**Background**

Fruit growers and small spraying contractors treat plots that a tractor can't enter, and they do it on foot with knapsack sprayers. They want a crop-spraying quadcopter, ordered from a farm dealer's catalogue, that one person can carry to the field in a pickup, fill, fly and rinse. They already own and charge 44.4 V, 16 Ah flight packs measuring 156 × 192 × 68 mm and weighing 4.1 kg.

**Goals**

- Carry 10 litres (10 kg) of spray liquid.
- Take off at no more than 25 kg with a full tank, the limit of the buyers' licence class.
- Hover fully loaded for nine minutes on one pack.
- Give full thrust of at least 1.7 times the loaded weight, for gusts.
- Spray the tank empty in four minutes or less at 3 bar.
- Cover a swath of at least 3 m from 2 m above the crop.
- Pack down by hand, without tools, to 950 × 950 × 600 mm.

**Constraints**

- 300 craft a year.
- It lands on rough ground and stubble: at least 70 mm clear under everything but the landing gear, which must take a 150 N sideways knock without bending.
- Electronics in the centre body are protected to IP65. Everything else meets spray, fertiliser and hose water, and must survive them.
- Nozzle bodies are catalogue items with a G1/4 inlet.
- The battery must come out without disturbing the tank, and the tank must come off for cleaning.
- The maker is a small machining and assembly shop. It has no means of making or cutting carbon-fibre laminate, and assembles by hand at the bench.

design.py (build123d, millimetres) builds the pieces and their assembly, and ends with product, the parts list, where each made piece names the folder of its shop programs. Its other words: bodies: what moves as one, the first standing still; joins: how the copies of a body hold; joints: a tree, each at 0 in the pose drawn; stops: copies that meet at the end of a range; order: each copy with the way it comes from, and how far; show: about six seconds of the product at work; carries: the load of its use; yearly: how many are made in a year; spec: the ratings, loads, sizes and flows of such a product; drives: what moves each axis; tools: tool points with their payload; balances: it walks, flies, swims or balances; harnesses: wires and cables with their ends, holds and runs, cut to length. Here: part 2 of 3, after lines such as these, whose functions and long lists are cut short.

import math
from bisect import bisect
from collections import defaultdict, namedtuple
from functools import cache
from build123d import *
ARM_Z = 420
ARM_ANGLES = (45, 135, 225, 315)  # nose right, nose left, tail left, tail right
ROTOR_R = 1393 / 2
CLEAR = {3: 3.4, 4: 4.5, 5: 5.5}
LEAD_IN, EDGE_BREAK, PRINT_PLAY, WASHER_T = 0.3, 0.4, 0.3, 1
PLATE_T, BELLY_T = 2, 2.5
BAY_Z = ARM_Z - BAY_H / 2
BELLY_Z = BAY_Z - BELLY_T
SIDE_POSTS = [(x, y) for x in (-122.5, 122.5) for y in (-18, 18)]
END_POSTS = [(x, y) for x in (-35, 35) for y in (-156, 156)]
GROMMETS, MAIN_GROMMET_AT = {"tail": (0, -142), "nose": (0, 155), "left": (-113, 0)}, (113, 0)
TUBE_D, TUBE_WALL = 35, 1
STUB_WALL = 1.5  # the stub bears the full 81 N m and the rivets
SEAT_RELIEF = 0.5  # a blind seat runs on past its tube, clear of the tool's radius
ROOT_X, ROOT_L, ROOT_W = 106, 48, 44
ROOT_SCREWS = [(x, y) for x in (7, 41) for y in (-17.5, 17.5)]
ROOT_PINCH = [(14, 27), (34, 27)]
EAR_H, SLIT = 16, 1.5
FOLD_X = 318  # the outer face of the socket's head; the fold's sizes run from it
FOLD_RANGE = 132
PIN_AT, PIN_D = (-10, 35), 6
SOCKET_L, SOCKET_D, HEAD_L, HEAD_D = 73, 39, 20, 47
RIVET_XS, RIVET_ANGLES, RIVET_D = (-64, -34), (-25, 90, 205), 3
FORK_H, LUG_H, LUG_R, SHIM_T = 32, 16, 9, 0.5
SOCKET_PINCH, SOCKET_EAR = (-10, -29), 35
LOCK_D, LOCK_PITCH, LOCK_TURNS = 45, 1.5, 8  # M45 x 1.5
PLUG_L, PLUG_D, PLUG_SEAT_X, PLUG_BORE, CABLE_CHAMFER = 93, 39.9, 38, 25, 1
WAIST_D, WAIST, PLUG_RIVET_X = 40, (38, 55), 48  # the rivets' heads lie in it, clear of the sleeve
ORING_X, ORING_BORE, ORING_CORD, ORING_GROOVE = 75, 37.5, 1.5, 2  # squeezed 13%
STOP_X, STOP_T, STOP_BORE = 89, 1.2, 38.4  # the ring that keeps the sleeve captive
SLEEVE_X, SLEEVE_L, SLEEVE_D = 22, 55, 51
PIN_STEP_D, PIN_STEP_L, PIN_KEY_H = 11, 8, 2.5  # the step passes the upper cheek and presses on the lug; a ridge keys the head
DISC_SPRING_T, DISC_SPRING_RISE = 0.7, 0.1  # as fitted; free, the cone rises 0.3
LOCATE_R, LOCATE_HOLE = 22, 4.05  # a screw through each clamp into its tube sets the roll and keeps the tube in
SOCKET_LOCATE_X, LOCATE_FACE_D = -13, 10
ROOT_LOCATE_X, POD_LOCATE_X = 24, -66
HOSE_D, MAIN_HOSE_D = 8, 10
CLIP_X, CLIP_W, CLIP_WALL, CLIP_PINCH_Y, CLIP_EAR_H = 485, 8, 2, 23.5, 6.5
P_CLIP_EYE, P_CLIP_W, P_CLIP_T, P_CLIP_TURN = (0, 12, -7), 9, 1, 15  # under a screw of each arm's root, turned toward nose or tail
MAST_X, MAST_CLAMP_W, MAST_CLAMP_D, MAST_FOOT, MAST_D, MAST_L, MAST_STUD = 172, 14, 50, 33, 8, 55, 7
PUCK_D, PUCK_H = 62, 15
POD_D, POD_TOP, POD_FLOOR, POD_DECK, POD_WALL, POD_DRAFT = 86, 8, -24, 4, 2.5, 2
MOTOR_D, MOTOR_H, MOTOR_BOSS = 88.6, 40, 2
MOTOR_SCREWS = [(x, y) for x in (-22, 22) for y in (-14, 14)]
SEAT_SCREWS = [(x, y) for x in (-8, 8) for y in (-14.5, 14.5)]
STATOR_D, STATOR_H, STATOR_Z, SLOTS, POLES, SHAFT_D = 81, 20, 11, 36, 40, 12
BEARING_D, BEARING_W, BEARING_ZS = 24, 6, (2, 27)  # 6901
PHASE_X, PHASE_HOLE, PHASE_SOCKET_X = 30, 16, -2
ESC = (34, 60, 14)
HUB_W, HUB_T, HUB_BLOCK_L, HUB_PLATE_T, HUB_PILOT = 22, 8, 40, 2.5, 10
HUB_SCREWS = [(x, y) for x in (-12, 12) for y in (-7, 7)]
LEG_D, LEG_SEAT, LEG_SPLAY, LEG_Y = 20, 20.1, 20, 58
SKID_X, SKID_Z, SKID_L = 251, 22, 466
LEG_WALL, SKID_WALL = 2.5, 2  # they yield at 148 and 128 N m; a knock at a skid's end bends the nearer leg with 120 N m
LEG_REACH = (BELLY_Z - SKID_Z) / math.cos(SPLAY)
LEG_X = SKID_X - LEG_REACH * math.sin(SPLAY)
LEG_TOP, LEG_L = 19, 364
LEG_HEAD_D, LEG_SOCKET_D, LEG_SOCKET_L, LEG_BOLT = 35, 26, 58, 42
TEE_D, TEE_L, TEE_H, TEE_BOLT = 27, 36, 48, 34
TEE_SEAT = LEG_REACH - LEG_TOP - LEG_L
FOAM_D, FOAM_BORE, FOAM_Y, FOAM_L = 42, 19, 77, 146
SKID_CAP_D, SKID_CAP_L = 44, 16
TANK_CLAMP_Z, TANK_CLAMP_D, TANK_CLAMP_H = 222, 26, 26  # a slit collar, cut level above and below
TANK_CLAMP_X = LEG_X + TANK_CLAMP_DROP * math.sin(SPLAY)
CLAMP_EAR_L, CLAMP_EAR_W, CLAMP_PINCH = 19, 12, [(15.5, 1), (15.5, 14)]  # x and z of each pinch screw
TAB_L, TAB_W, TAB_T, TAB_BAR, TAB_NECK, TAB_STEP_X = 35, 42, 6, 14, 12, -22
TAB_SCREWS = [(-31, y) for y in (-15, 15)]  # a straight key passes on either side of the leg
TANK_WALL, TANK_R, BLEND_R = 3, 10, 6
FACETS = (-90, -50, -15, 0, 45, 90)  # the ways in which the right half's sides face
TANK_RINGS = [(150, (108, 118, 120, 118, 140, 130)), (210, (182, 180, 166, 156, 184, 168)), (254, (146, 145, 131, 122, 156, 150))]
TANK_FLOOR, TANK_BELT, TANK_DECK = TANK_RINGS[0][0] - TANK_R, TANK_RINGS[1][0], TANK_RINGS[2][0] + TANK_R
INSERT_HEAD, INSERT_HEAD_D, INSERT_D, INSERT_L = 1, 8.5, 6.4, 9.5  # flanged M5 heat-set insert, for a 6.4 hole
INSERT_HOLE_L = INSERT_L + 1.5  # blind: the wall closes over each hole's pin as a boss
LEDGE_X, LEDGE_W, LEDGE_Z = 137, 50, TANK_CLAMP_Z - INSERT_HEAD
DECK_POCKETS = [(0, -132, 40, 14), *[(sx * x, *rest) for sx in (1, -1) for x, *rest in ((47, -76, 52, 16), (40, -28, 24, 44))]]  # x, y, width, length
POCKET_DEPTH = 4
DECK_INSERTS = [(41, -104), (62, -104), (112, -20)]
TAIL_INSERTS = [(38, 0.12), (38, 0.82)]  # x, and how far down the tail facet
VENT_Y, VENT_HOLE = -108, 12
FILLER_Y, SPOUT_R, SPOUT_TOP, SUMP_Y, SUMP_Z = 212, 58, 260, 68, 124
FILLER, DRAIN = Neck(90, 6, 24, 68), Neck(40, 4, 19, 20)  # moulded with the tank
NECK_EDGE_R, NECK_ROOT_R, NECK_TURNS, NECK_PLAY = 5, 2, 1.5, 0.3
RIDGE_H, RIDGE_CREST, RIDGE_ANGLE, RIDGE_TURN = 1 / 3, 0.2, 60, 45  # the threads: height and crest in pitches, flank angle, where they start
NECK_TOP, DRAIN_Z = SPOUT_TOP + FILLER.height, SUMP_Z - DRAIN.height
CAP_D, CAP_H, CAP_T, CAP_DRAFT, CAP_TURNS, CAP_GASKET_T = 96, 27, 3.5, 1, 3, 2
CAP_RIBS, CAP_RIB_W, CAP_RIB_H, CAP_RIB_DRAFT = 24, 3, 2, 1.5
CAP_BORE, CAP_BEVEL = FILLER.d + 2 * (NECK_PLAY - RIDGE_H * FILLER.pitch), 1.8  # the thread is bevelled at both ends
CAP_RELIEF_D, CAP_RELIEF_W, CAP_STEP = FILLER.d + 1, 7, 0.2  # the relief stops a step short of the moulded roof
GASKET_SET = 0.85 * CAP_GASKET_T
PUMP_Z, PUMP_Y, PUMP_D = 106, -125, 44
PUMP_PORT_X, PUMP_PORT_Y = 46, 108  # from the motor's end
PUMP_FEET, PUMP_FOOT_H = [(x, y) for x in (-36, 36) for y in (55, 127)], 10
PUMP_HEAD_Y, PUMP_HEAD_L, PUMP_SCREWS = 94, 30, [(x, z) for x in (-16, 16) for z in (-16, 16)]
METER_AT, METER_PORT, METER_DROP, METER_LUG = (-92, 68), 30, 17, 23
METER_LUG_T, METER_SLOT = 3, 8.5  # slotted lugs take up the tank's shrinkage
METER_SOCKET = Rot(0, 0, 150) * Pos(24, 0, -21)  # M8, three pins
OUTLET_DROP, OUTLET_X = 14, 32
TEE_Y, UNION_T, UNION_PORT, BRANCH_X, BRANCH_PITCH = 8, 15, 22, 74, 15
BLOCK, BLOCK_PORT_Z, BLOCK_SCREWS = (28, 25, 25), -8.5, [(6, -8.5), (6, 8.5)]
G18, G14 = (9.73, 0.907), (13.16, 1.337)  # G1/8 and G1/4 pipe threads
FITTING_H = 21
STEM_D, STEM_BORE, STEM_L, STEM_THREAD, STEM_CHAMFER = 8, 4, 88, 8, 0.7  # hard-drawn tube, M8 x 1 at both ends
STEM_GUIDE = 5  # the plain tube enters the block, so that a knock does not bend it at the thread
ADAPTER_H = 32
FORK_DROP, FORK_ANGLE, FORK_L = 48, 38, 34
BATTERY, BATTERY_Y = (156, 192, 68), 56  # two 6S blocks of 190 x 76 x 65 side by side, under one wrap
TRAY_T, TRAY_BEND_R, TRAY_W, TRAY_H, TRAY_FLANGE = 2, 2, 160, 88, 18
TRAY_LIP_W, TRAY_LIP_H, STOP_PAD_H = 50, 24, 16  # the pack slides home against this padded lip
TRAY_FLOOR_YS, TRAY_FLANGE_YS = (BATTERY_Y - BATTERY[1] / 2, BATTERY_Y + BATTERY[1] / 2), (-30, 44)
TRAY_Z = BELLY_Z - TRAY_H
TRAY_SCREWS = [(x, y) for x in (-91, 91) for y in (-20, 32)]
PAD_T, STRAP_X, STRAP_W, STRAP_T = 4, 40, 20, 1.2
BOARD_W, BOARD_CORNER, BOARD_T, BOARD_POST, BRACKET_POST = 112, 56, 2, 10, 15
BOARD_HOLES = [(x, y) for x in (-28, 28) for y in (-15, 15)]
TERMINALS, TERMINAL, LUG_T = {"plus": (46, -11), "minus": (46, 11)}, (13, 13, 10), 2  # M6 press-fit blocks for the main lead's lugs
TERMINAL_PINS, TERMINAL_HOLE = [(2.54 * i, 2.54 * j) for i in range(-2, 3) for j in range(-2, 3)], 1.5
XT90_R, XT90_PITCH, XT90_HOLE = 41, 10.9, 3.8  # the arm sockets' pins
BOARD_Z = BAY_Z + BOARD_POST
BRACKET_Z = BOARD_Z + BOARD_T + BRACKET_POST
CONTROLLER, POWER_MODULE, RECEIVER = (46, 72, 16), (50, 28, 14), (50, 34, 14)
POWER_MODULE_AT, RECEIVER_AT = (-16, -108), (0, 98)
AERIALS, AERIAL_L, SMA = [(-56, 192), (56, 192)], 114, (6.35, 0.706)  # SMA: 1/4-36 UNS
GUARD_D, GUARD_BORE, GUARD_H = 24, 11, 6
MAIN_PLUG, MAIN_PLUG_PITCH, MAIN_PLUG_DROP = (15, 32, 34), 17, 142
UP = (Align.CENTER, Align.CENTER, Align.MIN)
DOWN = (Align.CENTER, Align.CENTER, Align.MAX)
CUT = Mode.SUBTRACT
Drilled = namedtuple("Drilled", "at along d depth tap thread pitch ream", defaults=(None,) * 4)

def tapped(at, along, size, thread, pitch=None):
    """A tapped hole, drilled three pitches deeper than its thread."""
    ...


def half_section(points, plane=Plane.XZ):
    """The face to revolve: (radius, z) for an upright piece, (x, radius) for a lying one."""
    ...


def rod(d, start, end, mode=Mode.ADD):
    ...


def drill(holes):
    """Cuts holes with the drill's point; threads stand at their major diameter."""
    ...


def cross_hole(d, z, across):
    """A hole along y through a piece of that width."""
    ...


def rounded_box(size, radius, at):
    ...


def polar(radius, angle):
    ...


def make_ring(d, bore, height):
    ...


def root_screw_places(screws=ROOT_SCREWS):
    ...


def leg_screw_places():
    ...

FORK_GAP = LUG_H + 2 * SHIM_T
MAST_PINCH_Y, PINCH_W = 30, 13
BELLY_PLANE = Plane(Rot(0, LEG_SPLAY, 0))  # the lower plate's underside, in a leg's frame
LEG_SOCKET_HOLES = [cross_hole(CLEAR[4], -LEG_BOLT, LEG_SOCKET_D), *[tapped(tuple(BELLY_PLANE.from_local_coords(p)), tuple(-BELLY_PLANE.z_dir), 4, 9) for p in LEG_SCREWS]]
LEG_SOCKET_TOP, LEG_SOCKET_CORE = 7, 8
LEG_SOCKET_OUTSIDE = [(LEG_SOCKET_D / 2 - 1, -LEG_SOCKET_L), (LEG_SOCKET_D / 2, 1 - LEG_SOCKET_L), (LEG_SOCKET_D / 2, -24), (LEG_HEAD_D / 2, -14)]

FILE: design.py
LEG_SOCKET_INSIDE = [(LEG_SEAT / 2 + 0.5, -LEG_SOCKET_L), (LEG_SEAT / 2, 0.5 - LEG_SOCKET_L), (LEG_SEAT / 2, SEAT_RELIEF - LEG_TOP), (LEG_SOCKET_CORE / 2, SEAT_RELIEF - LEG_TOP)]


def make_leg_socket():
    with BuildPart() as socket:
        revolve(half_section([*LEG_SOCKET_OUTSIDE, (LEG_HEAD_D / 2, LEG_SOCKET_TOP), (LEG_SOCKET_CORE / 2, LEG_SOCKET_TOP), *LEG_SOCKET_INSIDE[::-1]]), Axis.Z)
        split(bisect_by=BELLY_PLANE, keep=Keep.BOTTOM)
        drill(LEG_SOCKET_HOLES)
    return socket.part


LEG_HOLES = [cross_hole(CLEAR[4], LEG_TOP - LEG_BOLT, LEG_D), cross_hole(CLEAR[4], LEG_TOP - LEG_REACH + TEE_BOLT, LEG_D)]


def make_leg():
    with BuildPart() as leg:
        Cylinder(LEG_D / 2, LEG_L, align=DOWN)
        Cylinder(LEG_D / 2 - LEG_WALL, LEG_L, align=DOWN, mode=CUT)
        drill(LEG_HOLES)
    return leg.part


SKID_HOLES = [Drilled((LEG_D / 2, y, 0), (-1, 0, 0), CLEAR[4], LEG_D + 1) for y in (-LEG_Y, LEG_Y)]


def make_skid():
    with BuildPart() as skid:
        with BuildSketch(Plane.XZ):
            Circle(LEG_D / 2)
            Circle(LEG_D / 2 - SKID_WALL, mode=CUT)
        extrude(amount=SKID_L / 2, both=True)
        drill(SKID_HOLES)
    return skid.part


TEE_HOLES = [cross_hole(CLEAR[4], TEE_BOLT, TEE_D), Drilled((TEE_D / 2, 0, 0), (-1, 0, 0), CLEAR[4], TEE_D + 1)]


def tee_bores():
    """The leg's seat and the two halves of the skid's, each with its draft."""
    r, lean = LEG_D / 2 + 0.12, math.tan(math.radians(0.6))
    seats = [((0, 0, TEE_SEAT), (0, 0, 1), TEE_H - TEE_SEAT), ((0, 0, 0), (0, 1, 0), TEE_L / 2), ((0, 0, 0), (0, -1, 0), TEE_L / 2)]
    leg, *skid = [Solid.make_cone(r, r + lean * length, length, Plane(at, z_dir=way)) for at, way, length in seats]
    return [leg + Solid.make_cone(r - 1, r - 0.8, TEE_SEAT) - skid, *skid]


def make_skid_tee(holes=TEE_HOLES):
    with BuildPart() as tee:
        Cylinder(TEE_D / 2, TEE_L, rotation=(90, 0, 0))
        Cylinder(LEG_SOCKET_D / 2, TEE_H, align=UP)
        add(tee_bores(), mode=CUT)
        drill(holes)
    return tee.part


def make_skid_sleeve():
    return make_ring(FOAM_D, FOAM_BORE, FOAM_L)


def make_skid_cap():
    r, grip, deep = SKID_CAP_D / 2, LEG_D / 2 - 0.3, SKID_L / 2 - FOAM_Y - FOAM_L
    with BuildPart() as cap:
        revolve(half_section([(grip + 0.2, 0), (r, 0), (r - 0.3, SKID_CAP_L), (0, SKID_CAP_L), (0, deep), (grip - 0.1, deep),
                              (grip, 7), (grip - 0.2, 6), (grip, 5)]), Axis.Z)  # a ring bites on the tube
        fillet(cap.edges().group_by(Axis.Z)[-1], 4)
        revolve(half_section([(13.5, 0), (18.5, 0), (18, deep), (14, deep)]), Axis.Z, mode=CUT)  # cored to even walls
    return cap.part


TAB_TOP, CLAMP_EAR_T = BELLY_PLANE.offset(TAB_T), (CLAMP_EAR_W - SLIT) / 2
TANK_CLAMP_HOLES = [*[Drilled(tuple(TAB_TOP.from_local_coords(p)), tuple(-TAB_TOP.z_dir), 6.5, TAB_T + 1) for p in TAB_SCREWS],  # wide, for the moulding's tolerance
                    *[Drilled((x, CLAMP_EAR_W / 2, z), (0, -1, 0), CLEAR[3], CLAMP_EAR_T + 0.2) for x, z in CLAMP_PINCH],
                    *[tapped((x, -SLIT / 2, z), (0, -1, 0), 3, CLAMP_EAR_T + 1.5) for x, z in CLAMP_PINCH]]


def tank_clamp_section(bore):
    """Collar, pinch ear and the tank's T-shaped tab, across the leg."""
    with BuildSketch() as section:
        Circle(TANK_CLAMP_D / 2)
        RectangleRounded(CLAMP_EAR_L, CLAMP_EAR_W, 0.5, align=(Align.MIN, Align.CENTER))
        Rectangle(TAB_L - 1, TAB_NECK, align=(Align.MAX, Align.CENTER))
        with Locations((-TAB_L, 0)):
            RectangleRounded(TAB_BAR, TAB_W, 5, align=(Align.MIN, Align.CENTER))
        fillet(section.vertices().filter_by(lambda v: v.X < 0 and abs(abs(v.Y) - TAB_NECK / 2) < 0.01), 3)
        Circle(bore / 2, mode=CUT)
    return section.face()


def make_tank_clamp():
    with BuildPart() as clamp:
        extrude(tank_clamp_section(LEG_SEAT), 2 * TANK_CLAMP_H, both=True)
        split(bisect_by=BELLY_PLANE, keep=Keep.TOP)
        split(bisect_by=BELLY_PLANE.offset(TANK_CLAMP_H), keep=Keep.BOTTOM)
        with Locations(TAB_TOP * Pos(TAB_STEP_X, 0)):  # the tab is milled down; its neck stays as a gusset
            Box(TAB_L, TAB_W + 2, TANK_CLAMP_H, align=(Align.MAX, Align.CENTER, Align.MIN), mode=CUT)
        Box(CLAMP_EAR_L, SLIT, 4 * TANK_CLAMP_H, align=(Align.MIN, Align.CENTER, Align.CENTER), mode=CUT)
        drill(TANK_CLAMP_HOLES)
    return clamp.part


# ======== Tank
def tank_ring(z, distances):
    """The corners at which the sides meet, anticlockwise from the tail."""
    sides = [(*polar(1, angle), d) for angle, d in zip(FACETS, distances)]
    right = [((d * v - e * b) / (a * v - b * u), (a * e - u * d) / (a * v - b * u), z) for (a, b, d), (u, v, e) in zip(sides, sides[1:])]
    return right + [(-x, y, z) for x, y, z in right[::-1]]


def thread_ridge(neck, turns, play=0):
    """A neck's thread, under its end at z = 0; with play it is the groove of a cap that bears on the lower flank."""
    lean, high, crest = math.tan(math.radians(RIDGE_ANGLE / 2)), RIDGE_H * neck.pitch + 0.5, RIDGE_CREST * neck.pitch / 2
    r, foot = neck.d / 2 + play, crest + lean * high
    section = half_section([(r - high, -foot), (r, -crest), (r, crest), (r - high, foot)])
    ridge = Solid.sweep(section, Edge.make_helix(neck.pitch, turns * neck.pitch, r), is_frenet=True)
    return Pos(0, 0, ridge_start(neck, play)) * Rot(0, 0, RIDGE_TURN) * ridge


def ridge_start(neck, play):
    return play / 2 - NECK_EDGE_R - (NECK_TURNS + 0.4) * neck.pitch


def thread_groove(neck):
    """The turns to cut from a cap, with the neck's end at z = 0."""
    return [Pos(0, 0, turn * neck.pitch) * thread_ridge(neck, 1, NECK_PLAY) for turn in range(-1, 2)]


def neck_form(neck, wall):
    """Shut at its end, of which a flat rim stays as the gasket's seat."""
    core = neck.d / 2 - RIDGE_H * neck.pitch
    r, toe = core - wall, core + NECK_ROOT_R + 0.5
    with BuildPart() as form:
        with BuildSketch(Plane.XZ) as side:
            Polygon((0, -1), (toe, -1), (toe, 0), (r, 0), (r, neck.height), (0, neck.height), align=None)
            for corner, radius in (((r, 0), NECK_ROOT_R + wall), ((r, neck.height), NECK_EDGE_R - wall)):
                fillet(side.vertices().sort_by_distance(corner)[0], radius)
        revolve(axis=Axis.Z)
        if not wall:
            add(Pos(0, 0, neck.height) * thread_ridge(neck, NECK_TURNS))
    return form.part


@cache
def tank_form(wall):
    """The tank as the mould shapes it, closed and smaller by wall."""
    rings = [tank_ring(*ring) for ring in TANK_RINGS]
    facets = [[low[k - 1], low[k], high[k], high[k - 1]] for low, high in zip(rings, rings[1:]) for k in range(len(low))]
    core = Solid(Shell([Face(Wire.make_polygon(corners)) for corners in (rings[0][::-1], *facets, rings[-1])]))
    with BuildPart() as spout:  # carries the filler out beyond the canopy's nose
        with BuildSketch(Plane.XZ) as side:
            Polygon((0, 172), (26, 172), (SPOUT_R, TANK_BELT - 12), (SPOUT_R + 0.5, TANK_BELT), (SPOUT_R - 2, SPOUT_TOP), (0, SPOUT_TOP), align=None)
            mirror(about=Plane.YZ)
            fillet(side.vertices().filter_by(lambda v: abs(v.X) > 1 and abs(v.Y - TANK_BELT) > 1), 8)
            if wall:
                offset(amount=-wall)
        across = side.sketch.face()
        extrude(across, 100, dir=(0, -1, 0))
        revolve(across.split(Plane.YZ), Axis.Z, 180)
    with BuildPart() as form:
        add(core.offset_3d(None, TANK_R - wall, kind=Kind.ARC))
        add(Pos(0, FILLER_Y) * spout.part)
        fillet(form.edges(Select.NEW), BLEND_R + wall)
        with Locations((0, SUMP_Y, SUMP_Z + wall)):
            Cone(28 - wall / 3, 54 - wall / 3, 20, align=UP)
        for neck, foot in ((FILLER, Pos(0, FILLER_Y, SPOUT_TOP - wall)), (DRAIN, Pos(0, SUMP_Y, SUMP_Z + wall) * Rot(180, 0, 0))):
            add(foot * neck_form(neck, wall))
        for sx in (1, -1):
            for y in (LEG_Y, -LEG_Y):  # a ledge for each clamp
                add(rounded_box((80 + 2 * wall, LEDGE_W + 2 * wall, 80 + 2 * wall), 4 + wall, (sx * (LEDGE_X + 40), y, LEDGE_Z + 40)), mode=CUT)
                fillet(form.edges(Select.NEW), BLEND_R - wall)
        for x, y, width, length in DECK_POCKETS:
            add(rounded_box((width + 2 * wall, length + 2 * wall, 20 + 2 * wall), 6 + wall, (x, y, TANK_DECK - POCKET_DEPTH + 10)), mode=CUT)
    return form.part


def tank_insert_seats():
    """Place and outward direction of every insert: ledges, pump, meter, deck, tail."""
    (z0, (y0, *_)), (z1, (y1, *_)) = TANK_RINGS[2], TANK_RINGS[1]
    out = Vector(0, z1 - z0, y1 - y0).normalized()
    up, down = (0, 0, 1), (0, 0, -1)
    return [*[((sx * (TANK_CLAMP_X + x), leg + y, LEDGE_Z), up) for sx in (1, -1) for leg in (LEG_Y, -LEG_Y) for x, y in TAB_SCREWS],
            *[((x, PUMP_Y + y, TANK_FLOOR), down) for x, y in PUMP_FEET],
            *[((METER_AT[0] + x, METER_AT[1], TANK_FLOOR), down) for x in (METER_LUG, -METER_LUG)],
            *[((sx * x, y, TANK_DECK), up) for sx in (1, -1) for x, y in DECK_INSERTS],
            *[(tuple(Vector(sx * x, -y0 - part * (y1 - y0), z0 + part * (z1 - z0)) + out * TANK_R), tuple(out)) for sx in (1, -1) for x, part in TAIL_INSERTS]]


def insert_rooms(wall=0):
    """The blind hole for each insert, or with wall the boss that forms over it."""
    r, length = INSERT_D / 2 + wall, INSERT_HOLE_L + wall
    if wall:
        boss = Solid.make_cone(r + wall / 4, r, length)
        room = boss.fillet(wall, boss.edges().group_by(Axis.Z)[-1])
    else:
        room = Solid.make_cylinder(r, length)
    return [Plane(at, z_dir=-Vector(out)) * room for at, out in tank_insert_seats()]


def tank_moulding():
    with BuildPart() as shell:
        add(tank_form(0))
        add(tank_form(TANK_WALL) - insert_rooms(TANK_WALL), mode=CUT)
        add(insert_rooms(), mode=CUT)
    return shell.part


TANK_HOLES = [Drilled((0, VENT_Y, TANK_DECK), (0, 0, -1), VENT_HOLE, TANK_WALL + 2), Drilled((0, SUMP_Y, DRAIN_Z), (0, 0, 1), DRAIN.bore, TANK_WALL + 2)]


def make_tank():
    with BuildPart() as tank:
        add(tank_moulding())
        rod(FILLER.bore, (0, FILLER_Y, SPOUT_TOP), (0, FILLER_Y, NECK_TOP), CUT)
        drill(TANK_HOLES)
    return tank.part


def cap_moulding():
    """The cap before its thread is chased."""
    with BuildPart() as cap:
        with BuildSketch():
            Circle(CAP_D / 2)
        extrude(amount=CAP_H, taper=CAP_DRAFT)
        fillet(cap.edges().group_by(Axis.Z)[-1], CAP_T)
        with BuildSketch():  # finger ribs
            with PolarLocations(CAP_D / 2, CAP_RIBS):
                SlotOverall(2 * CAP_RIB_H, CAP_RIB_W)
        extrude(amount=CAP_H - CAP_T - 1, taper=CAP_RIB_DRAFT)
        with BuildSketch():
            Circle(CAP_BORE / 2 - 0.1)
        extrude(amount=CAP_H - CAP_T, taper=CAP_DRAFT, mode=CUT)
        fillet(cap.edges(Select.LAST).group_by(Axis.Z)[-1], 1)
    return cap.part


def make_tank_cap():
    roof, bore, relief = CAP_H - CAP_T, CAP_BORE / 2, CAP_RELIEF_D / 2
    end = roof - CAP_RELIEF_W
    with BuildPart() as cap:
        add(cap_moulding())
        revolve(half_section([(0, 0), (relief, 0), (bore, CAP_BEVEL), (bore, end - CAP_BEVEL), (relief, end), (relief, roof - CAP_STEP), (0, roof - CAP_STEP)]), Axis.Z, mode=CUT)
        for turn in thread_groove(FILLER):
            add(Pos(0, 0, roof - GASKET_SET) * turn, mode=CUT)
    return cap.part


def make_cap_gasket():
    """It springs into the relief behind the cap's thread, and stays there when the cap is off."""
    return make_ring(CAP_RELIEF_D + 0.4, FILLER.bore, CAP_GASKET_T)


def make_drain_gasket():
    return make_ring(DRAIN.d - 0.5, DRAIN.bore, CAP_GASKET_T)


# ======== Nozzle drops
BLOCK_HOLES = [Drilled((-BLOCK[0] / 2, 0, BLOCK_PORT_Z), (1, 0, 0), 5, 16), tapped((-BLOCK[0] / 2, 0, BLOCK_PORT_Z), (1, 0, 0), G18[0], 7, G18[1]),
               Drilled((0, 0, -BLOCK[2]), (0, 0, 1), STEM_D + 0.1, STEM_GUIDE - 0.5),
               tapped((0, 0, STEM_GUIDE - 0.5 - BLOCK[2]), (0, 0, 1), STEM_D, STEM_THREAD + 2, 1),
               *[tapped((x, y, 0), (0, 0, -1), 3, 7) for x, y in BLOCK_SCREWS]]


def make_nozzle_block():
    with BuildPart() as block:
        Box(*BLOCK, align=DOWN)
        drill(BLOCK_HOLES)
    return block.part


def make_nozzle_stem():
    with BuildPart() as stem:
        Cylinder(STEM_D / 2, STEM_L, align=UP)
        chamfer(stem.edges().filter_by(GeomType.CIRCLE), STEM_CHAMFER)
        Hole(STEM_BORE / 2)
    return stem.part


# ======== Battery tray and avionics
UNION_SCREWS = [(x, TEE_Y - 11 * (x == 0)) for x in (0, BRANCH_X - 8, 8 - BRANCH_X)]


def tray_cutouts():
    """Cooling windows, and holes for the three hose unions."""
    with BuildSketch() as cutouts:
        with Locations([(x, y) for x in (-65, 65) for y in (52, 112)]):
            SlotOverall(50, 12, rotation=90)
        with Locations((0, 74)):
            RectangleRounded(50, 110, 8)
        with Locations(UNION_SCREWS):
            Circle(CLEAR[3] / 2)
    return cutouts.sketch


def tray_window():
    """In each wall, by y and height"""
    with BuildSketch() as window:
        Polygon((-18, 20), (106, 20), (34, 66), (-12, 66), align=None)
        fillet(window.vertices(), 6)
    return window.face()


TRAY_SLOPE = (10, TRAY_H - 10)  # between these heights the walls narrow from the floor's length to the flanges'
TRAY_LIP_Y = TRAY_FLOOR_YS[0] - PAD_T


def make_battery_tray():
    x, (f0, f1), (g0, g1), (low, high) = TRAY_W / 2, TRAY_FLOOR_YS, TRAY_FLANGE_YS, TRAY_SLOPE
    outer, stop = TRAY_BEND_R + TRAY_T, TRAY_LIP_Y
    with BuildPart() as tray:
        with BuildSketch(Plane.XZ) as hat:
            Polygon((0, 0), (x + TRAY_T, 0), (x + TRAY_T, TRAY_H - TRAY_T), (x + TRAY_FLANGE, TRAY_H - TRAY_T), (x + TRAY_FLANGE, TRAY_H), (x, TRAY_H), (x, TRAY_T), (0, TRAY_T), align=None)
            for corner, radius in (((x + TRAY_T, 0), outer), ((x, TRAY_H), outer), ((x, TRAY_T), TRAY_BEND_R), ((x + TRAY_T, TRAY_H - TRAY_T), TRAY_BEND_R)):
                fillet(hat.vertices().sort_by_distance(corner)[0], radius)
            mirror(about=Plane.YZ)
        extrude(amount=f1, both=True)
        with BuildSketch(Plane.YZ):
            Polygon((f0, 0), (f1, 0), (f1, low), (g1, high), (g1, TRAY_H), (g0, TRAY_H), (g0, high), (f0, low), align=None)
            add(tray_window(), mode=CUT)
        extrude(amount=TRAY_W, both=True, mode=Mode.INTERSECT)
        extrude(tray_cutouts(), TRAY_T, mode=CUT)
        with BuildSketch(Plane.YZ) as lip:
            Polygon((stop - TRAY_T, 0), (f0, 0), (f0, TRAY_T), (stop, TRAY_T), (stop, TRAY_LIP_H), (stop - TRAY_T, TRAY_LIP_H), align=None)
            for corner, radius in (((stop - TRAY_T, 0), outer), ((stop, TRAY_T), TRAY_BEND_R)):
                fillet(lip.vertices().sort_by_distance(corner)[0], radius)
        extrude(amount=TRAY_LIP_W / 2, both=True)
        with Locations([(x, y, TRAY_H) for x, y in TRAY_SCREWS]):
            Hole(CLEAR[4] / 2, TRAY_T)
    return tray.part


def make_aerial_guard():
    """A pack that is lifted as it slides rides on these two ramps, clear of the sockets and their leads"""
    with BuildPart() as guard:
        revolve(half_section([(GUARD_BORE / 2, 0), (GUARD_D / 2, 0), (GUARD_D / 2, -1), (GUARD_BORE / 2 + 1.5, -GUARD_H), (GUARD_BORE / 2, -GUARD_H)]), Axis.Z)
        with Locations((0, 0, -1.5)):  # the lead leaves here
            Box(GUARD_D, 3, GUARD_H, align=(Align.MIN, Align.CENTER, Align.MAX), mode=CUT)
    return guard.part


def make_battery_pad():
    with BuildPart() as pad:
        with BuildSketch():
            with Locations((0, sum(TRAY_FLOOR_YS) / 2)):
                RectangleRounded(110, 170, 6)
                RectangleRounded(54, 140, 6, mode=CUT)
        extrude(amount=PAD_T)
    return pad.part


def make_stop_pad():
    with BuildPart() as pad:
        with BuildSketch():
            RectangleRounded(TRAY_LIP_W, STOP_PAD_H, 2)
        extrude(amount=PAD_T)
    return pad.part


def board_outline():
    a, b = BOARD_W / 2, BOARD_CORNER * math.sqrt(2) - BOARD_W / 2
    return [(a, -b), (a, b), (b, a), (-b, a), (-a, b), (-a, -b), (-b, -a), (b, -a)]


def diagonal(angle, radius, aside):
    """A point on the way out to a corner's socket, so far to its clockwise side."""
    return tuple(a + b for a, b in zip(polar(radius, angle), polar(aside, angle - 90)))


def make_distribution_board():
    with BuildPart() as board:
        with BuildSketch():
            Polygon(*board_outline(), align=None)
            with Locations(BOARD_HOLES):
                Circle(1.6, mode=CUT)
            with Locations(list(TERMINALS.values())), Locations(TERMINAL_PINS):
                Circle(TERMINAL_HOLE / 2, mode=CUT)
            with Locations([diagonal(angle, XT90_R, s * XT90_PITCH / 2) for angle in ARM_ANGLES for s in (1, -1)]):
                Circle(XT90_HOLE / 2, mode=CUT)
        extrude(amount=BOARD_T)
    return board.part


def make_controller_bracket():
    with BuildPart() as bracket:
        with BuildSketch() as plan:
            Rectangle(*[2 * v + 10 for v in BOARD_HOLES[-1]])  # it leaves the power terminals open to a key from above
            Rectangle(CONTROLLER[0] + 2, CONTROLLER[1] + 2)
            fillet(plan.vertices(), 4)
            with Locations(BOARD_HOLES):
                Circle(CLEAR[3] / 2, mode=CUT)
        extrude(amount=PLATE_T)
    return bracket.part


# ======== Bought parts
def make_screw(standard, d, length):
    """ISO 4762 cap screw or ISO 7380 button screw."""
    head, height, key = {"ISO4762": {3: (5.5, 3, 2.5), 4: (7, 4, 3), 5: (8.5, 5, 4)}, "ISO7380": {3: (5.7, 1.65, 2), 4: (7.6, 2.2, 2.5), 5: (9.5, 2.75, 3), 6: (10.5, 3.3, 4)}}[standard][d]
    r = head / 2
    crown = [(r, 0.9 * height), (0.9 * r, height)] if standard == "ISO4762" else [(r, 0.15 * height), (0.85 * r, 0.55 * height), (0.45 * r, height)]
    with BuildPart() as screw:
        revolve(half_section([(0, -length), (0.38 * d, -length), (d / 2, 0.12 * d - length), (d / 2, 0), (r, 0), *crown, (0, height)]), Axis.Z)
        with BuildSketch(Plane.XY.offset(height)):
            RegularPolygon(key / 2, 6, major_radius=False)
        extrude(amount=-0.55 * height, mode=CUT)
    return screw.part


def hexagon(af, z, height):
    corners = [(*polar(af / math.sqrt(3), 60 * k), z) for k in range(6)]
    extrude(Face(Wire.make_polygon(corners)), height, dir=(0, 0, 1))


def make_locknut(d):
    af, body, height = {3: (5.5, 2.4, 4), 4: (7, 3.2, 5), 5: (8, 4.7, 6.2)}[d]
    with BuildPart() as nut:
        hexagon(af, 0, body)
        with Locations((0, 0, body)):
            Cone(0.47 * af, 0.4 * af, height - body, align=UP)
        Hole(d / 2)
    return nut.part


def make_rivet():
    r, grip = RIVET_D / 2, (SOCKET_D - TUBE_D) / 2 + STUB_WALL
    with BuildPart() as rivet:
        revolve(half_section([(0, 0.4), (0.9, 0.4), (0.9, 1.3), (2.1, 1), (3.15, 0.4), (3.15, 0), (r, 0), (r, -grip - 0.06), (2.2, -grip - 0.2), (2.2, -grip - 1.4), (r, -grip - 3), (0, -grip - 3)]), Axis.Z)
    return rivet.part


def make_o_ring():
    with BuildPart() as ring:
        Torus((ORING_BORE + ORING_CORD) / 2, ORING_CORD / 2)
    return ring.part


def make_disc_spring():
    with BuildPart() as spring:
        revolve(half_section([(6.25, 0), (6.25, DISC_SPRING_T), (3.1, DISC_SPRING_RISE + DISC_SPRING_T), (3.1, DISC_SPRING_RISE)]), Axis.Z)
    return spring.part


def make_grommet(hole, bore):
    r, inside = hole / 2, bore / 2
    with BuildPart() as grommet:
        revolve(half_section([(inside, -3), (r - 0.5, -3), (r + 1, 0), (r, 0), (r, BELLY_T), (r + 2.5, BELLY_T), (r + 2.5, BELLY_T + 2), (inside, BELLY_T + 2)]), Axis.Z)
    return grommet.part


def make_power_terminal():
    with BuildPart() as terminal:
        Box(*TERMINAL, align=UP)
        with Locations(TERMINAL_PINS):
            Box(1.12, 1.12, 3.5, align=DOWN)  # only their corners cut into the plated holes
        rod(6, (0, 0, TERMINAL[2]), (0, 0, 1.5), CUT)
    return terminal.part


def make_standoff(height):
    with BuildPart() as post:
        hexagon(5.5, 0, height)
        Cylinder(1.5, 6, align=DOWN)
        rod(3, (0, 0, height), (0, 0, height - 7), CUT)
    return post.part


def make_tank_insert():
    with BuildPart() as insert:
        Cylinder(INSERT_D / 2 + 0.02, INSERT_L, align=DOWN)
        chamfer(insert.edges().group_by(Axis.Z)[0], LEAD_IN)
        Cylinder(INSERT_HEAD_D / 2, INSERT_HEAD, align=UP)
        Hole(2.5)
    return insert.part


def make_motor_base():
    with BuildPart() as base:
        revolve(half_section([(0, 0), (POD_D / 2, 0), (MOTOR_D / 2, 1.5), (MOTOR_D / 2, 5), (34, 5), (31, 8), (14, 8), (14, 33), (0, 33)]), Axis.Z)
        Hole(BEARING_D / 2 - 1.5)
        rod(BEARING_D, (0, 0, 0), (0, 0, BEARING_ZS[0] + BEARING_W), CUT)
        rod(BEARING_D, (0, 0, BEARING_ZS[1]), (0, 0, MOTOR_H), CUT)
        with Locations((0, 0, 5)), PolarLocations(41, 12, 15):  # drains
            Box(10, 12, 3, mode=CUT)
        with Locations(MOTOR_SCREWS):
            Cylinder(2, 7, align=UP, mode=CUT)
    return base.part


@cache
def make_motor_stator():
    with BuildPart() as stator:
        with BuildSketch(Plane.XY.offset(STATOR_Z)):
            Circle(28)
            with PolarLocations(STATOR_D / 2 - 7, SLOTS):
                Rectangle(14, 2.6)
            Circle(14, mode=CUT)
            with PolarLocations(21, 6):
                Circle(4.5, mode=CUT)
        extrude(amount=STATOR_H)
    return stator.part


def make_motor_winding():
    with BuildPart() as winding:
        revolve(half_section([(29, STATOR_Z - 2.5), (38.5, STATOR_Z - 2.5), (38.5, STATOR_Z + STATOR_H + 2.5), (29, STATOR_Z + STATOR_H + 2.5)]), Axis.Z)
        add(make_motor_stator(), mode=CUT)
    return winding.part


def make_motor_bell():
    r, top, shaft, pilot = MOTOR_D / 2, MOTOR_H - MOTOR_BOSS, SHAFT_D / 2, HUB_PILOT / 2 - 0.02
    grooves = [p for z in (27, 32) for p in ((r, z), (r - 0.6, z + 0.6), (r, z + 1.2))]
    with BuildPart() as bell:
        revolve(half_section([(0, 0.8), (shaft + 1.5, 0.8), (shaft + 1.5, 2), (shaft, 2), (shaft, 33), (shaft + 1.5, 33), (shaft + 1.5, 35.5), (r - 1.5, 35.5), (r - 1.5, 6), (r, 6), *grooves,
                              (r, top - 1.5), (r - 1.5, top), (21, top), (20, MOTOR_H), (pilot, MOTOR_H), (pilot, MOTOR_H + 3.5), (pilot - 0.5, MOTOR_H + 4), (0, MOTOR_H + 4)]), Axis.Z)
        revolve(half_section([(shaft + 1.5, 33.6), (18, 33.6), (18, 35.5), (shaft + 1.5, 35.5)]), Axis.Z)
        with Locations((0, 0, STATOR_Z)), PolarLocations(STATOR_D / 2 + 1.6, POLES):  # magnets
            Box(2.2, 5, STATOR_H, align=UP)
        with Locations([(x, y, MOTOR_H) for x, y in HUB_SCREWS]):
            Hole(1.5, 6)
        with BuildSketch(Plane.XY.offset(MOTOR_H)):  # the sunk screws of the propeller seat
            with Locations(SEAT_SCREWS):
                Circle(3.1)
                Circle(2.7, mode=CUT)
                RegularPolygon(1.25, 6, major_radius=False)
        extrude(amount=-1.6, mode=CUT)
    return bell.part


def make_speed_controller():
    with BuildPart() as case:
        Box(*ESC, align=DOWN)
        fillet(case.edges().filter_by(Axis.Z), 4)
        with Locations((PHASE_SOCKET_X - 5, 0, -ESC[2])):  # three potted sockets for sleeved 4 mm bullet plugs
            Box(10, 22, 9, align=DOWN)
    return case.part


def port_frame(size, angle, along):
    """At a socket's mouth in a case's side, with x outward."""
    return Rot(0, 0, angle) * Pos(size[angle % 180 // 90] / 2, along, size[2] / 2)


def make_case(size, ports=()):
    """A cased unit, to be stuck down with foam tape."""
    with BuildPart() as case:
        Box(*size, align=UP)
        fillet(case.edges().filter_by(Axis.Z), 3)
        chamfer(case.edges().group_by(Axis.Z)[-1], 1)
        for pins, angle, along in ports:
            with Locations(port_frame(size, angle, along)):
                Box(6, 1.25 * pins + 1.5, 4.4, mode=CUT)
    return case.part


def make_battery():
    with BuildPart() as battery:
        Box(*BATTERY, align=UP)
        fillet(battery.edges(), 4)
    return battery.part


def make_battery_strap():
    length, height = BATTERY[1], BATTERY[2] + PAD_T + TRAY_T
    with BuildPart() as strap:
        with BuildSketch(Plane.YZ) as loop:
            Rectangle(length, height, align=(Align.CENTER, Align.MIN))
            fillet(loop.vertices().group_by(Axis.Y)[-1], 4)
            inside = loop.face()
            offset(amount=STRAP_T)
            add(inside, mode=CUT)
        extrude(amount=STRAP_W / 2, both=True)
    return strap.part

def make_main_plug(male):
    """One half of the pair; it meets the other at y = 0."""
    with BuildPart() as plug:
        Box(*MAIN_PLUG, align=(Align.CENTER, Align.MIN, Align.CENTER))
        chamfer(plug.edges().filter_by(Axis.Y), 2)
        with Locations([(0, y, s * MAIN_PLUG[2] / 2) for y in (12, 16, 20) for s in (1, -1)]):  # grip
            Box(MAIN_PLUG[0], 2, 1.6, mode=CUT)
        for z in (-MAIN_PLUG_PITCH / 2, MAIN_PLUG_PITCH / 2):
            rod(10, (0, 0, z), (0, -10 if male else 11, z), Mode.ADD if male else CUT)
    return plug.part


HOLDER_WALL, HOLDER_L, HOLDER_Y = 2.5, 10, -36
MAIN_PLUG_X = LEG_D / 2 + HOLDER_WALL + MAIN_PLUG[0] / 2


def make_plug_holder():
    """Keeps the main plug on the leg, where a hand reaches it"""
    with BuildPart() as holder:
        Cylinder(LEG_D / 2 + HOLDER_WALL, 14)
        with Locations((LEG_D / 2 - 2.5, HOLDER_Y / 2 - 2.5, 0)):
            Box(9, 5 - HOLDER_Y, 14)
        with Locations((MAIN_PLUG_X, HOLDER_Y, 0)):
            Box(MAIN_PLUG[0] + 2 * HOLDER_WALL, HOLDER_L, MAIN_PLUG[2] + 2 * HOLDER_WALL)
            Box(MAIN_PLUG[0] + PRINT_PLAY, HOLDER_L, MAIN_PLUG[2] + PRINT_PLAY, mode=CUT)
        Hole((LEG_D + PRINT_PLAY) / 2)
    return holder.part


def make_puck():
    r = PUCK_D / 2
    with BuildPart() as puck:
        with BuildSketch(Plane.XZ):
            with BuildLine():
                Polyline((r, 6), (r, 4), (r - 8, 0), (0, 0), (0, PUCK_H), (21.5, PUCK_H), (21.5, PUCK_H - 1), (23, PUCK_H - 1), (23, PUCK_H - 0.4))
                RadiusArc((23, PUCK_H - 0.4), (r, 6), 14)
            make_face()
        revolve(axis=Axis.Z)
        Cylinder(2.5, MAST_STUD + 1, align=UP, mode=CUT)
        with Locations((0, 0, PUCK_H)):  # the status light's window
            Hole(2, 0.8)
    return puck.part


def make_aerial_socket():
    with BuildPart() as socket:
        hexagon(8, -2, 2)
        Box(6, 8, 4.6, align=DOWN)
        Cylinder(SMA[0] / 2, 10, align=UP)
    return socket.part


def make_aerial_nut():
    with BuildPart() as nut:
        hexagon(8, 0, 2)
        Hole(SMA[0] / 2)
    return nut.part


def make_aerial():
    with BuildPart() as aerial:
        revolve(half_section([(0, 0), (5, 0), (5, 18), (4.2, 20), (4.2, 30), (3, AERIAL_L), (0, AERIAL_L)]), Axis.Z)
        fillet(aerial.edges().group_by(Axis.Z)[-1], 2)
        Cylinder(SMA[0] / 2, 7, align=UP, mode=CUT)
    return aerial.part


def make_tank_vent():
    with BuildPart() as vent:
        Cylinder(8.5, 8, align=UP)
        fillet(vent.edges().group_by(Axis.Z)[-1], 2)
        r, barb = VENT_HOLE / 2, -TANK_WALL - 0.5
        revolve(half_section([(0, 0), (r + 0.2, 0), (r + 0.2, barb), (r + 0.8, barb), (r - 0.5, -8), (0, -8)]), Axis.Z)
        with Locations((0, 0, 8)):
            CounterBoreHole(1, 4, 2)
    return vent.part


def make_tank_outlet():
    """Drain cap with its strainer and hose elbow; z = 0 seals on the neck."""
    bore, relief = DRAIN.d / 2 + NECK_PLAY - RIDGE_H * DRAIN.pitch, DRAIN.d / 2 + 0.5
    with BuildPart() as outlet:
        revolve(half_section([(0, -4), (24, -4), (24, 16), (bore, 16), (bore, 8), (relief, 8), (relief, 0), (9, 0), (8.5, 32), (0, 32)]), Axis.Z)
        for turn in thread_groove(DRAIN):
            add(Pos(0, 0, GASKET_SET) * Rot(180, 0, 0) * turn, mode=CUT)
        rod(16, (0, 0, -4), (0, 0, -OUTLET_DROP - 8))
        rod(13, (0, 0, -OUTLET_DROP), (OUTLET_X, 0, -OUTLET_DROP))
        rod(14, (0, 0, 0), (0, 0, 30), CUT)
        with Locations((0, 0, 16)), PolarLocations(8, 10):
            Box(4, 1, 26, mode=CUT)
        rod(8, (0, 0, 0), (0, 0, -OUTLET_DROP - 4), CUT)
        rod(7, (0, 0, -OUTLET_DROP), (OUTLET_X, 0, -OUTLET_DROP), CUT)
    return outlet.part


PUMP_PLATE_Z = TANK_FLOOR - INSERT_HEAD - PUMP_FOOT_H / 2 - PUMP_Z


def make_pump_motor():
    """Motor can, crankcase and foot plate, along +y from the motor's end."""
    r = PUMP_D / 2
    with BuildPart() as motor:
        revolve(half_section([(0, 0), (r - 3, 0), (r, 3), (r, 42), (27, 42), (27, 48), (25, 48), (25, PUMP_HEAD_Y), (0, PUMP_HEAD_Y)], Plane.XY), Axis.Y)
        with BuildSketch(Plane.XY.offset(PUMP_PLATE_Z)):
            with Locations((0, 91)):
                RectangleRounded(88, 88, 8)
            with Locations(PUMP_FEET):
                Circle(4.5, mode=CUT)
        extrude(amount=1.5, both=True)
        with Locations((0, 72, 20)):
            Box(24, 40, PUMP_PLATE_Z - 20, align=UP)
        revolve(half_section([(0, 2), (3.03, 2), (3.03, 8), (16, 8), (16, 62), (3.03, 62), (3.03, 70), (20, 70), (20, PUMP_HEAD_Y), (0, PUMP_HEAD_Y)], Plane.XY), Axis.Y, mode=CUT)
        for x, z in PUMP_SCREWS:
            rod(3, (x, PUMP_HEAD_Y, z), (x, PUMP_HEAD_Y - 7, z), CUT)
    return motor.part


def make_pump_rotor():
    with BuildPart() as rotor:
        rod(6, (0, 2.1, 0), (0, 80, 0))
        rod(30, (0, 16, 0), (0, 58, 0))  # armature
        rod(12, (0, 8.1, 0), (0, 61.9, 0))  # commutator and collar
        rod(19, (1.5, 78, 0), (1.5, 88, 0))  # eccentric
    return rotor.part


def make_pump_head():
    with BuildPart() as head:
        with BuildSketch(Plane.XZ.offset(-PUMP_HEAD_Y)):
            RectangleRounded(52, 52, 10)
        extrude(amount=-PUMP_HEAD_L)
        rod(15, (-PUMP_PORT_X, PUMP_PORT_Y, 0), (PUMP_PORT_X, PUMP_PORT_Y, 0))
        rod(18, (0, PUMP_HEAD_Y + PUMP_HEAD_L, 0), (0, PUMP_HEAD_Y + PUMP_HEAD_L + 8, 0))  # the bypass valve's spring cap
        rod(34, (0, 98, 0), (0, 116, 0), CUT)
        rod(7, (-PUMP_PORT_X, PUMP_PORT_Y, 0), (PUMP_PORT_X, PUMP_PORT_Y, 0), CUT)
        for x, z in PUMP_SCREWS:
            rod(CLEAR[3], (x, PUMP_HEAD_Y, z), (x, PUMP_HEAD_Y + PUMP_HEAD_L, z), CUT)
    return head.part


def make_pump_mount():
    h = PUMP_FOOT_H / 2
    with BuildPart() as mount:
        revolve(half_section([(2.6, -h), (7, -h), (7, -1.5), (4.5, -1.5), (4.5, 1.5), (7, 1.5), (7, h), (2.6, h)]), Axis.Z)
    return mount.part


def make_flow_meter():
    with BuildPart() as meter:
        with BuildSketch():
            SlotCenterToCenter(2 * METER_LUG + METER_SLOT - CLEAR[5], 14)
            with Locations((METER_LUG, 0), (-METER_LUG, 0)):
                SlotOverall(METER_SLOT, CLEAR[5], mode=CUT)
        extrude(amount=-METER_LUG_T)
        Cylinder(17, 28, align=DOWN)
        rod(15, (0, -METER_PORT, -METER_DROP), (0, METER_PORT, -METER_DROP))
        rod(8, (METER_SOCKET * Pos(-10, 0)).position, METER_SOCKET.position)
        rod(26, (0, 0, -10), (0, 0, -24), CUT)
        rod(7, (0, -METER_PORT, -METER_DROP), (0, METER_PORT, -METER_DROP), CUT)
    return meter.part


def make_hose_tee():
    with BuildPart() as tee:
        rod(UNION_T - 1, (-UNION_PORT, 0, 0), (UNION_PORT, 0, 0))
        rod(UNION_T - 0.4, (0, 0, 0), (0, UNION_PORT, 0))
        with Locations((0, -5, 0)):
            Box(10, 22, UNION_T)
        rod(6, (-UNION_PORT, 0, 0), (UNION_PORT, 0, 0), CUT)
        rod(7, (0, 0, 0), (0, UNION_PORT, 0), CUT)
        with Locations((0, -11)):
            Hole(CLEAR[3] / 2)
    return tee.part


def make_hose_branch():
    """A Y union: in at -x, out twice at +x, parting round its screw."""
    with BuildPart() as branch:
        with Locations((-7, 0, 0)):
            Box(22, BRANCH_PITCH + 12, UNION_T)
        fillet(branch.edges().filter_by(Axis.Z), 4)
        rod(UNION_T - 1, (-UNION_PORT, 0, 0), (-12, 0, 0))
        for y in (BRANCH_PITCH / 2, -BRANCH_PITCH / 2):
            rod(UNION_T - 1, (0, y, 0), (UNION_PORT, y, 0))
            rod(5, (-14, y, 0), (UNION_PORT, y, 0), CUT)
        with Locations((-14, 0, 0)):
            Box(5, BRANCH_PITCH + 6, 7, mode=CUT)
        rod(6, (-UNION_PORT, 0, 0), (-14, 0, 0), CUT)
        with Locations((-8, 0)):
            Hole(CLEAR[3] / 2)
    return branch.part


def make_p_clip():
    """Its screw stands on the z axis, and its eye runs along x."""
    _, y, z = P_CLIP_EYE
    with BuildPart() as clip:
        with BuildSketch(Plane.YZ):
            with Locations((y, 0)):
                Rectangle(y + P_CLIP_W / 2, P_CLIP_T, align=Align.MAX)
            with Locations((y, z)):
                Circle(-z - 0.2)
                Circle(HOSE_D / 2, mode=CUT)
        extrude(amount=P_CLIP_W / 2, both=True)
        Hole(CLEAR[4] / 2)
    return clip.part


def make_hose_fitting():
    with BuildPart() as fitting:
        revolve(half_section([(0, -6), (G18[0] / 2 - 0.5, -6), (G18[0] / 2, -5.5), (G18[0] / 2, 0), (6.9, 0), (6.9, 18.5), (5, 18.5), (5, 19.6), (6, 19.6), (6, FITTING_H), (0, FITTING_H)]), Axis.Z)
        hexagon(14, 0, 5)
        Hole(3)
    return fitting.part


def make_nozzle_adapter():
    with BuildPart() as adapter:
        Cylinder(5.5, ADAPTER_H, align=UP)
        hexagon(17, 0, 8)
        hexagon(12, ADAPTER_H - 16, 12)
        Cylinder(G14[0] / 2, 8, align=DOWN)
        with Locations((0, 0, ADAPTER_H)):
            CounterBoreHole(STEM_BORE / 2, STEM_D / 2, STEM_THREAD + 1)
    return adapter.part


NOZZLE_LEGS = [Pos(0, 0, -FORK_DROP) * Rot(180 + s * FORK_ANGLE, 0, 0) * Pos(0, 0, FORK_L) for s in (1, -1)]


def make_nozzle_body():
    with BuildPart() as body:
        revolve(half_section([(0, 0), (10, 0), (10, -26), (13, -28), (13, -42), (11, -46), (9, -56), (0, -56)], Plane.YZ), Axis.Z)
        with Locations((0, 0, -35)), PolarLocations(13, 8, 22.5):  # swivel nut
            Box(2.4, 3, 13)
        valve = Axis((0, 0, -13), (1, 0, 0))  # anti-drip valve, under its ribbed nut
        revolve(half_section([(0, -13), (0, -4), (15, -4), (15, 0), (29, 0), (31, -6), (42, -6.5), (42, -13)]), valve)
        with Locations(Plane((22, 0, -13), z_dir=(1, 0, 0))), PolarLocations(13, 8, 22.5):
            Box(2.4, 3, 12)
        for leg in NOZZLE_LEGS:
            rod(16, (leg * Pos(0, 0, 4 - FORK_L)).position, leg.position)
        for leg in NOZZLE_LEGS:
            rod(5, (leg * Pos(0, 0, 1 - FORK_L)).position, leg.position, CUT)
        CounterBoreHole(3.5, G14[0] / 2, 9, FORK_DROP + 4)
    return body.part


def make_nozzle_cap():
    """With its flat-fan tip; z = 0 seals on the body's leg."""
    with BuildPart() as cap:
        revolve(half_section([(8, -7), (14, -7), (14, -2), (12, 9), (8.5, 16), (0.5, 16), (0.5, 12), (2.5, 10), (2.5, 0), (8, 0)]), Axis.Z)
        with Locations((0, 0, 2)), PolarLocations(12.2, 4, 45):  # finger ribs
            Box(4, 2.5, 17)
        with Locations((0, 0, 16)):
            Box(12, 1.6, 4, mode=CUT)
    return cap.part


# ======== Where each copy goes, in the order of assembly
PLACES, BODIES = defaultdict(list), defaultdict(list, frame=[])
ORDER, JOINS, JOINTS, STOPS, DRIVES = [], [], [], [], []
CRAFT, FLIP = Location(), Rot(180, 0, 0)
TO_X, TO_Y, TO_TAIL = Rot(0, 90, 0), Rot(-90, 0, 0), Rot(90, 0, 0)
ABOVE, BELOW, OUTBOARD = (0, 0, 1), (0, 0, -1), (1, 0, 0)
ARMS = [Pos(0, 0, ARM_Z) * Rot(0, 0, angle) for angle in ARM_ANGLES]
PODS = [arm * Pos(ROTOR_R, 0) for arm in ARMS]
CORNERS = [Pos(0, y) * Rot(0, 0, angle) for angle in (0, 180) for y in (LEG_Y, -LEG_Y)]  # right nose, right tail, left nose, left tail
LEGS = [corner * Pos(LEG_X, 0, BELLY_Z) * Rot(0, -LEG_SPLAY, 0) for corner in CORNERS]
P_CLIPS = [arm * Pos(ROOT_X + x, y, BELLY_Z - ARM_Z) * Rot(0, 0, turn) for arm, (x, y), turn in zip(ARMS, 2 * ROOT_SCREWS[2:], 2 * (P_CLIP_TURN, 180 - P_CLIP_TURN))]
PLUG_HOLDER = LEGS[0] * Pos(0, 0, -MAIN_PLUG_DROP)
PLUG_PAIR = PLUG_HOLDER * Pos(MAIN_PLUG_X, HOLDER_Y + HOLDER_L / 2)
BATTERY_Z = TRAY_Z + TRAY_T + PAD_T
UNION_Z = TRAY_Z - UNION_T / 2
METER_Z = TANK_FLOOR - INSERT_HEAD
CONTROLLER_Z = BRACKET_Z + PLATE_T
TERMINAL_Z = BOARD_Z + BOARD_T + TERMINAL[2]


def spot(frame, *point):
    return [round(v, 3) for v in (frame * Pos(*point)).position]


def way(frame, *direction):
    return [round(v, 6) for v in (frame * Pos(*direction)).position - frame.position]


def place(name, at, body="frame"):
    PLACES[name].append(at)
    BODIES[body].append(f"{name}-{len(PLACES[name])}")
    return BODIES[body][-1]


def put(name, at, come=ABOVE, travel=20, body="frame", steps=ORDER, join=None):
    """One step: a copy, or a list of them, comes from the direction come of its own frame."""
    places = at if isinstance(at, list) else [at]
    names = [place(name, each, body) for each in places]
    steps.append({"put": names, "from": way(places[0], *come), "travel": travel})
    JOINS.extend([each, *join] for each in names if join)
    return names[0]


def pattern(frame, points, z, turn=CRAFT):
    return [frame * Pos(x, y, z) * turn for x, y in points]


def cross_bolt(screw, nut, middle, grip, **where):
    """A bolt along the z of middle, and its locknut."""
    put(screw, middle * Pos(0, 0, grip / 2), travel=grip + 10, **where)
    put(nut, middle * Pos(0, 0, -grip / 2) * FLIP, travel=10, **where)


def on_round(frame, x, radius, angle):
    """On a lying round, with z pointing out of it."""
    return frame * Rot(angle - 90, 0, 0) * Pos(x, 0, radius)


def group(name):
    ORDER.append({"group": name, "steps": []})
    return ORDER[-1]["steps"]


def fit_centre_body():
    plate = put("Lower plate", Pos(0, 0, BELLY_Z))
    put("Grommet", pattern(CRAFT, GROMMETS.values(), BELLY_Z))
    put("Main grommet", Pos(*MAIN_GROMMET_AT, BELLY_Z))
    for leg in LEGS:
        put("Leg socket", leg, BELOW)
    put("Plate screw", pattern(CRAFT, leg_screw_places(), BAY_Z))
    put("Arm root", [arm * Pos(ROOT_X, 0) for arm in ARMS])
    put("P-clip", P_CLIPS, BELOW)
    seats = pattern(CRAFT, root_screw_places(), BELLY_Z, FLIP)
    put("Plate screw", [seat * Pos(0, 0, P_CLIP_T * any(seat.position == clip.position for clip in P_CLIPS)) for seat in seats], travel=11)
    put("Frame post", pattern(CRAFT, SIDE_POSTS + END_POSTS, BAY_Z))
    nose = put("Aerial bracket", Pos(0, 0, BELLY_Z - PLATE_T), BELOW)
    put("Post screw", [Pos(x, y, BELLY_Z - PLATE_T * (y > 100)) * FLIP for x, y in SIDE_POSTS + END_POSTS])
    put("Aerial socket", pattern(CRAFT, AERIALS, BELLY_Z - PLATE_T), BELOW)
    put("Aerial nut", pattern(CRAFT, AERIALS, BELLY_Z))
    put("Aerial guard", [Pos(x, y, BELLY_Z - PLATE_T) * Rot(0, 0, 180 * (x > 0)) for x, y in AERIALS], BELOW, join=(nose, "glue"))
    put("Board post", pattern(CRAFT, BOARD_HOLES, BAY_Z))
    put("Post screw", pattern(CRAFT, BOARD_HOLES, BELLY_Z, FLIP))
    steps = group("board")
    board = put("Distribution board", Pos(0, 0, BOARD_Z), steps=steps)
    put("Power terminal", pattern(CRAFT, TERMINALS.values(), BOARD_Z + BOARD_T), steps=steps, join=(board, "press"))
    ORDER.append({"put": ["@board"], "from": ABOVE, "travel": 50})
    put("Bracket post", pattern(CRAFT, BOARD_HOLES, BOARD_Z + BOARD_T))
    bracket = put("Controller bracket", Pos(0, 0, BRACKET_Z))
    put("Post screw", pattern(CRAFT, BOARD_HOLES, CONTROLLER_Z))
    put("Flight controller", Pos(0, 0, CONTROLLER_Z), join=(bracket, "glue"))
    put("Power module", Pos(*POWER_MODULE_AT, BAY_Z), join=(plate, "glue"))
    put("Receiver", Pos(*RECEIVER_AT, BAY_Z), join=(plate, "glue"))
    for seal in ("Side seal", "End seal"):
        put(seal, [Pos(0, 0, BAY_Z) * Rot(0, 0, angle) for angle in (0, 180)], join=(plate, "glue"))
    steps = group("tray")
    tray = put("Battery tray", Pos(0, 0, TRAY_Z), steps=steps)
    put("Hose tee", Pos(0, TEE_Y, UNION_Z), BELOW, steps=steps)
    for x, y in UNION_SCREWS:
        if x:  # each branch is pushed on to its cross hose before its screw goes in
            put("Hose branch", Pos(0, TEE_Y, UNION_Z) * Rot(0, 0, 180 * (x < 0)) * Pos(BRANCH_X, 0), OUTBOARD, 30, steps=steps)
        cross_bolt("Union screw", "Locknut M3", Pos(x, y, UNION_Z + TRAY_T / 2), UNION_T + TRAY_T, steps=steps)
    put("Battery pad", Pos(0, 0, TRAY_Z + TRAY_T), steps=steps, join=(tray, "glue"))
    put("Stop pad", Pos(0, TRAY_LIP_Y, TRAY_Z + TRAY_LIP_H - STOP_PAD_H / 2) * TO_Y, steps=steps, join=(tray, "glue"))
    ORDER.append({"put": ["@tray"], "from": BELOW, "travel": 70})
    put("Tray screw", pattern(CRAFT, TRAY_SCREWS, BELLY_Z - TRAY_T, FLIP), travel=13)
    put("Locknut M4", pattern(CRAFT, TRAY_SCREWS, BAY_Z))


def fit_arm(k):
    arm, n = ARMS[k], k + 1
    fold, outer = arm * Pos(FOLD_X, 0), f"arm {n}"
    pin = fold * Pos(*PIN_AT)
    stub = put("Arm stub", arm * Pos(ROOT_X, 0), OUTBOARD, 60, join=(f"Arm root-{n}", "clamp"))
    put("Locating screw", on_round(arm, ROOT_X + ROOT_LOCATE_X, LOCATE_R, 180), travel=10)
    put("Pinch screw", pattern(arm * Pos(ROOT_X, 0), ROOT_PINCH, EAR_H / 2))
    put("Arm collar", arm * Pos(ROOT_X + ROOT_L, 0) * Plane.YZ.location, travel=170, join=(f"Arm root-{n}", "glue"))
    if k >= 2:
        mast = arm * Pos(MAST_X, 0) * Rot(0, 0, 180 * (k - 2))  # both pinch lugs look toward the tail
        clamp = put("Mast clamp", mast, (1 if k == 2 else -1, 0, 0), 150, join=(stub, "clamp"))
        cross_bolt("Clip screw", "Locknut M3", mast * Pos(0, MAST_PINCH_Y), PINCH_W)
        steps = group(f"mast {n}")  # the puck is screwed tight first; its compass is turned to its heading as the mast is glued in
        put("Mast", mast * Pos(0, 0, MAST_FOOT), steps=steps, join=(clamp, "glue"))
        put("Satellite puck", mast * Pos(0, 0, MAST_FOOT + MAST_L), steps=steps)
        ORDER.append({"put": [f"@mast {n}"], "from": ABOVE, "travel": 20})
    socket = put("Fold socket", fold, OUTBOARD, 70, join=(stub, "clamp"))
    put("Locating screw", on_round(fold, SOCKET_LOCATE_X, LOCATE_R, 90), travel=10)
    put("Pinch screw", fold * Pos(*SOCKET_PINCH, EAR_H / 2))
    for angle in RIVET_ANGLES:
        put("Rivet", [on_round(fold, x, SOCKET_D / 2, angle) for x in RIVET_XS], join=(stub, "stake"))
    plug = put("Fold plug", fold, OUTBOARD, 60, outer)
    washer = put("Shim", [pin * Pos(0, 0, z) for z in (-FORK_GAP / 2, LUG_H / 2)], (0, 1, 0))
    put("Hinge pin", pin * Pos(0, 0, FORK_GAP / 2 + PIN_STEP_L), travel=45)
    under = pin * Pos(0, 0, -FORK_H / 2) * FLIP
    for z in (0, DISC_SPRING_T):
        put("Disc spring", under * Pos(0, 0, z))
    put("Washer", under * Pos(0, 0, 2 * DISC_SPRING_T + DISC_SPRING_RISE))
    put("Locknut M5", under * Pos(0, 0, 2 * DISC_SPRING_T + DISC_SPRING_RISE + WASHER_T))
    ring = put("Sleeve O-ring", fold * Pos(ORING_X, 0) * TO_X, body=outer)
    tube = put("Arm tube", fold * Pos(PLUG_SEAT_X, 0), OUTBOARD, 60, outer, join=(plug, "glue"))
    for angle in RIVET_ANGLES:
        put("Rivet", on_round(fold, PLUG_RIVET_X, WAIST_D / 2, angle), body=outer, join=(tube, "stake"))
    sleeve = put("Lock sleeve", fold * Pos(SLEEVE_X, 0), OUTBOARD, 310, f"sleeve {n}")
    stop = put("Stop ring", fold * Pos(STOP_X, 0) * TO_X, body=outer, travel=250, join=(plug, "snap"))
    clip = arm * Pos(CLIP_X, 0) * Rot(0, 0, 180 * n)  # each ear looks toward the craft's side
    put("Hose clip", clip, (1 if k % 2 else -1, 0, 0), 160, outer, join=(tube, "clamp"))
    cross_bolt("Hose clip screw", "Locknut M3", clip * Pos(0, CLIP_PINCH_Y), CLIP_EAR_H, body=outer)
    # The sleeve clamps the open arm, and comes off the socket's thread before it folds.
    # Folded, it stays by friction: two nested disc springs press the lug between its washers with 1.2 kN, which holds 4 N m, or 10 N at the pod.
    JOINTS.append({"name": f"fold {n}", "type": "hinge", "on": "frame", "moves": outer, "at": spot(pin, 0, 0), "axis": ABOVE, "range": [0, FOLD_RANGE],
                   "after": stowed(k), "holds_by": [washer, plug]})
    JOINTS.append({"name": f"lock {n}", "type": "screw", "on": outer, "moves": f"sleeve {n}", "at": spot(fold, SLEEVE_X + SLEEVE_L / 2, 0), "axis": way(arm, *OUTBOARD),
                   "pitch": LOCK_PITCH, "range": [0, 360 * LOCK_TURNS], "holds_by": [ring, sleeve], "comes_out": True})
    STOPS.extend([{"joint": f"fold {n}", "at": 0, "between": [plug, socket]}, {"joint": f"lock {n}", "at": 0, "between": [sleeve, plug]},
                  {"joint": f"lock {n}", "at": 360 * LOCK_TURNS, "between": [sleeve, stop]}])
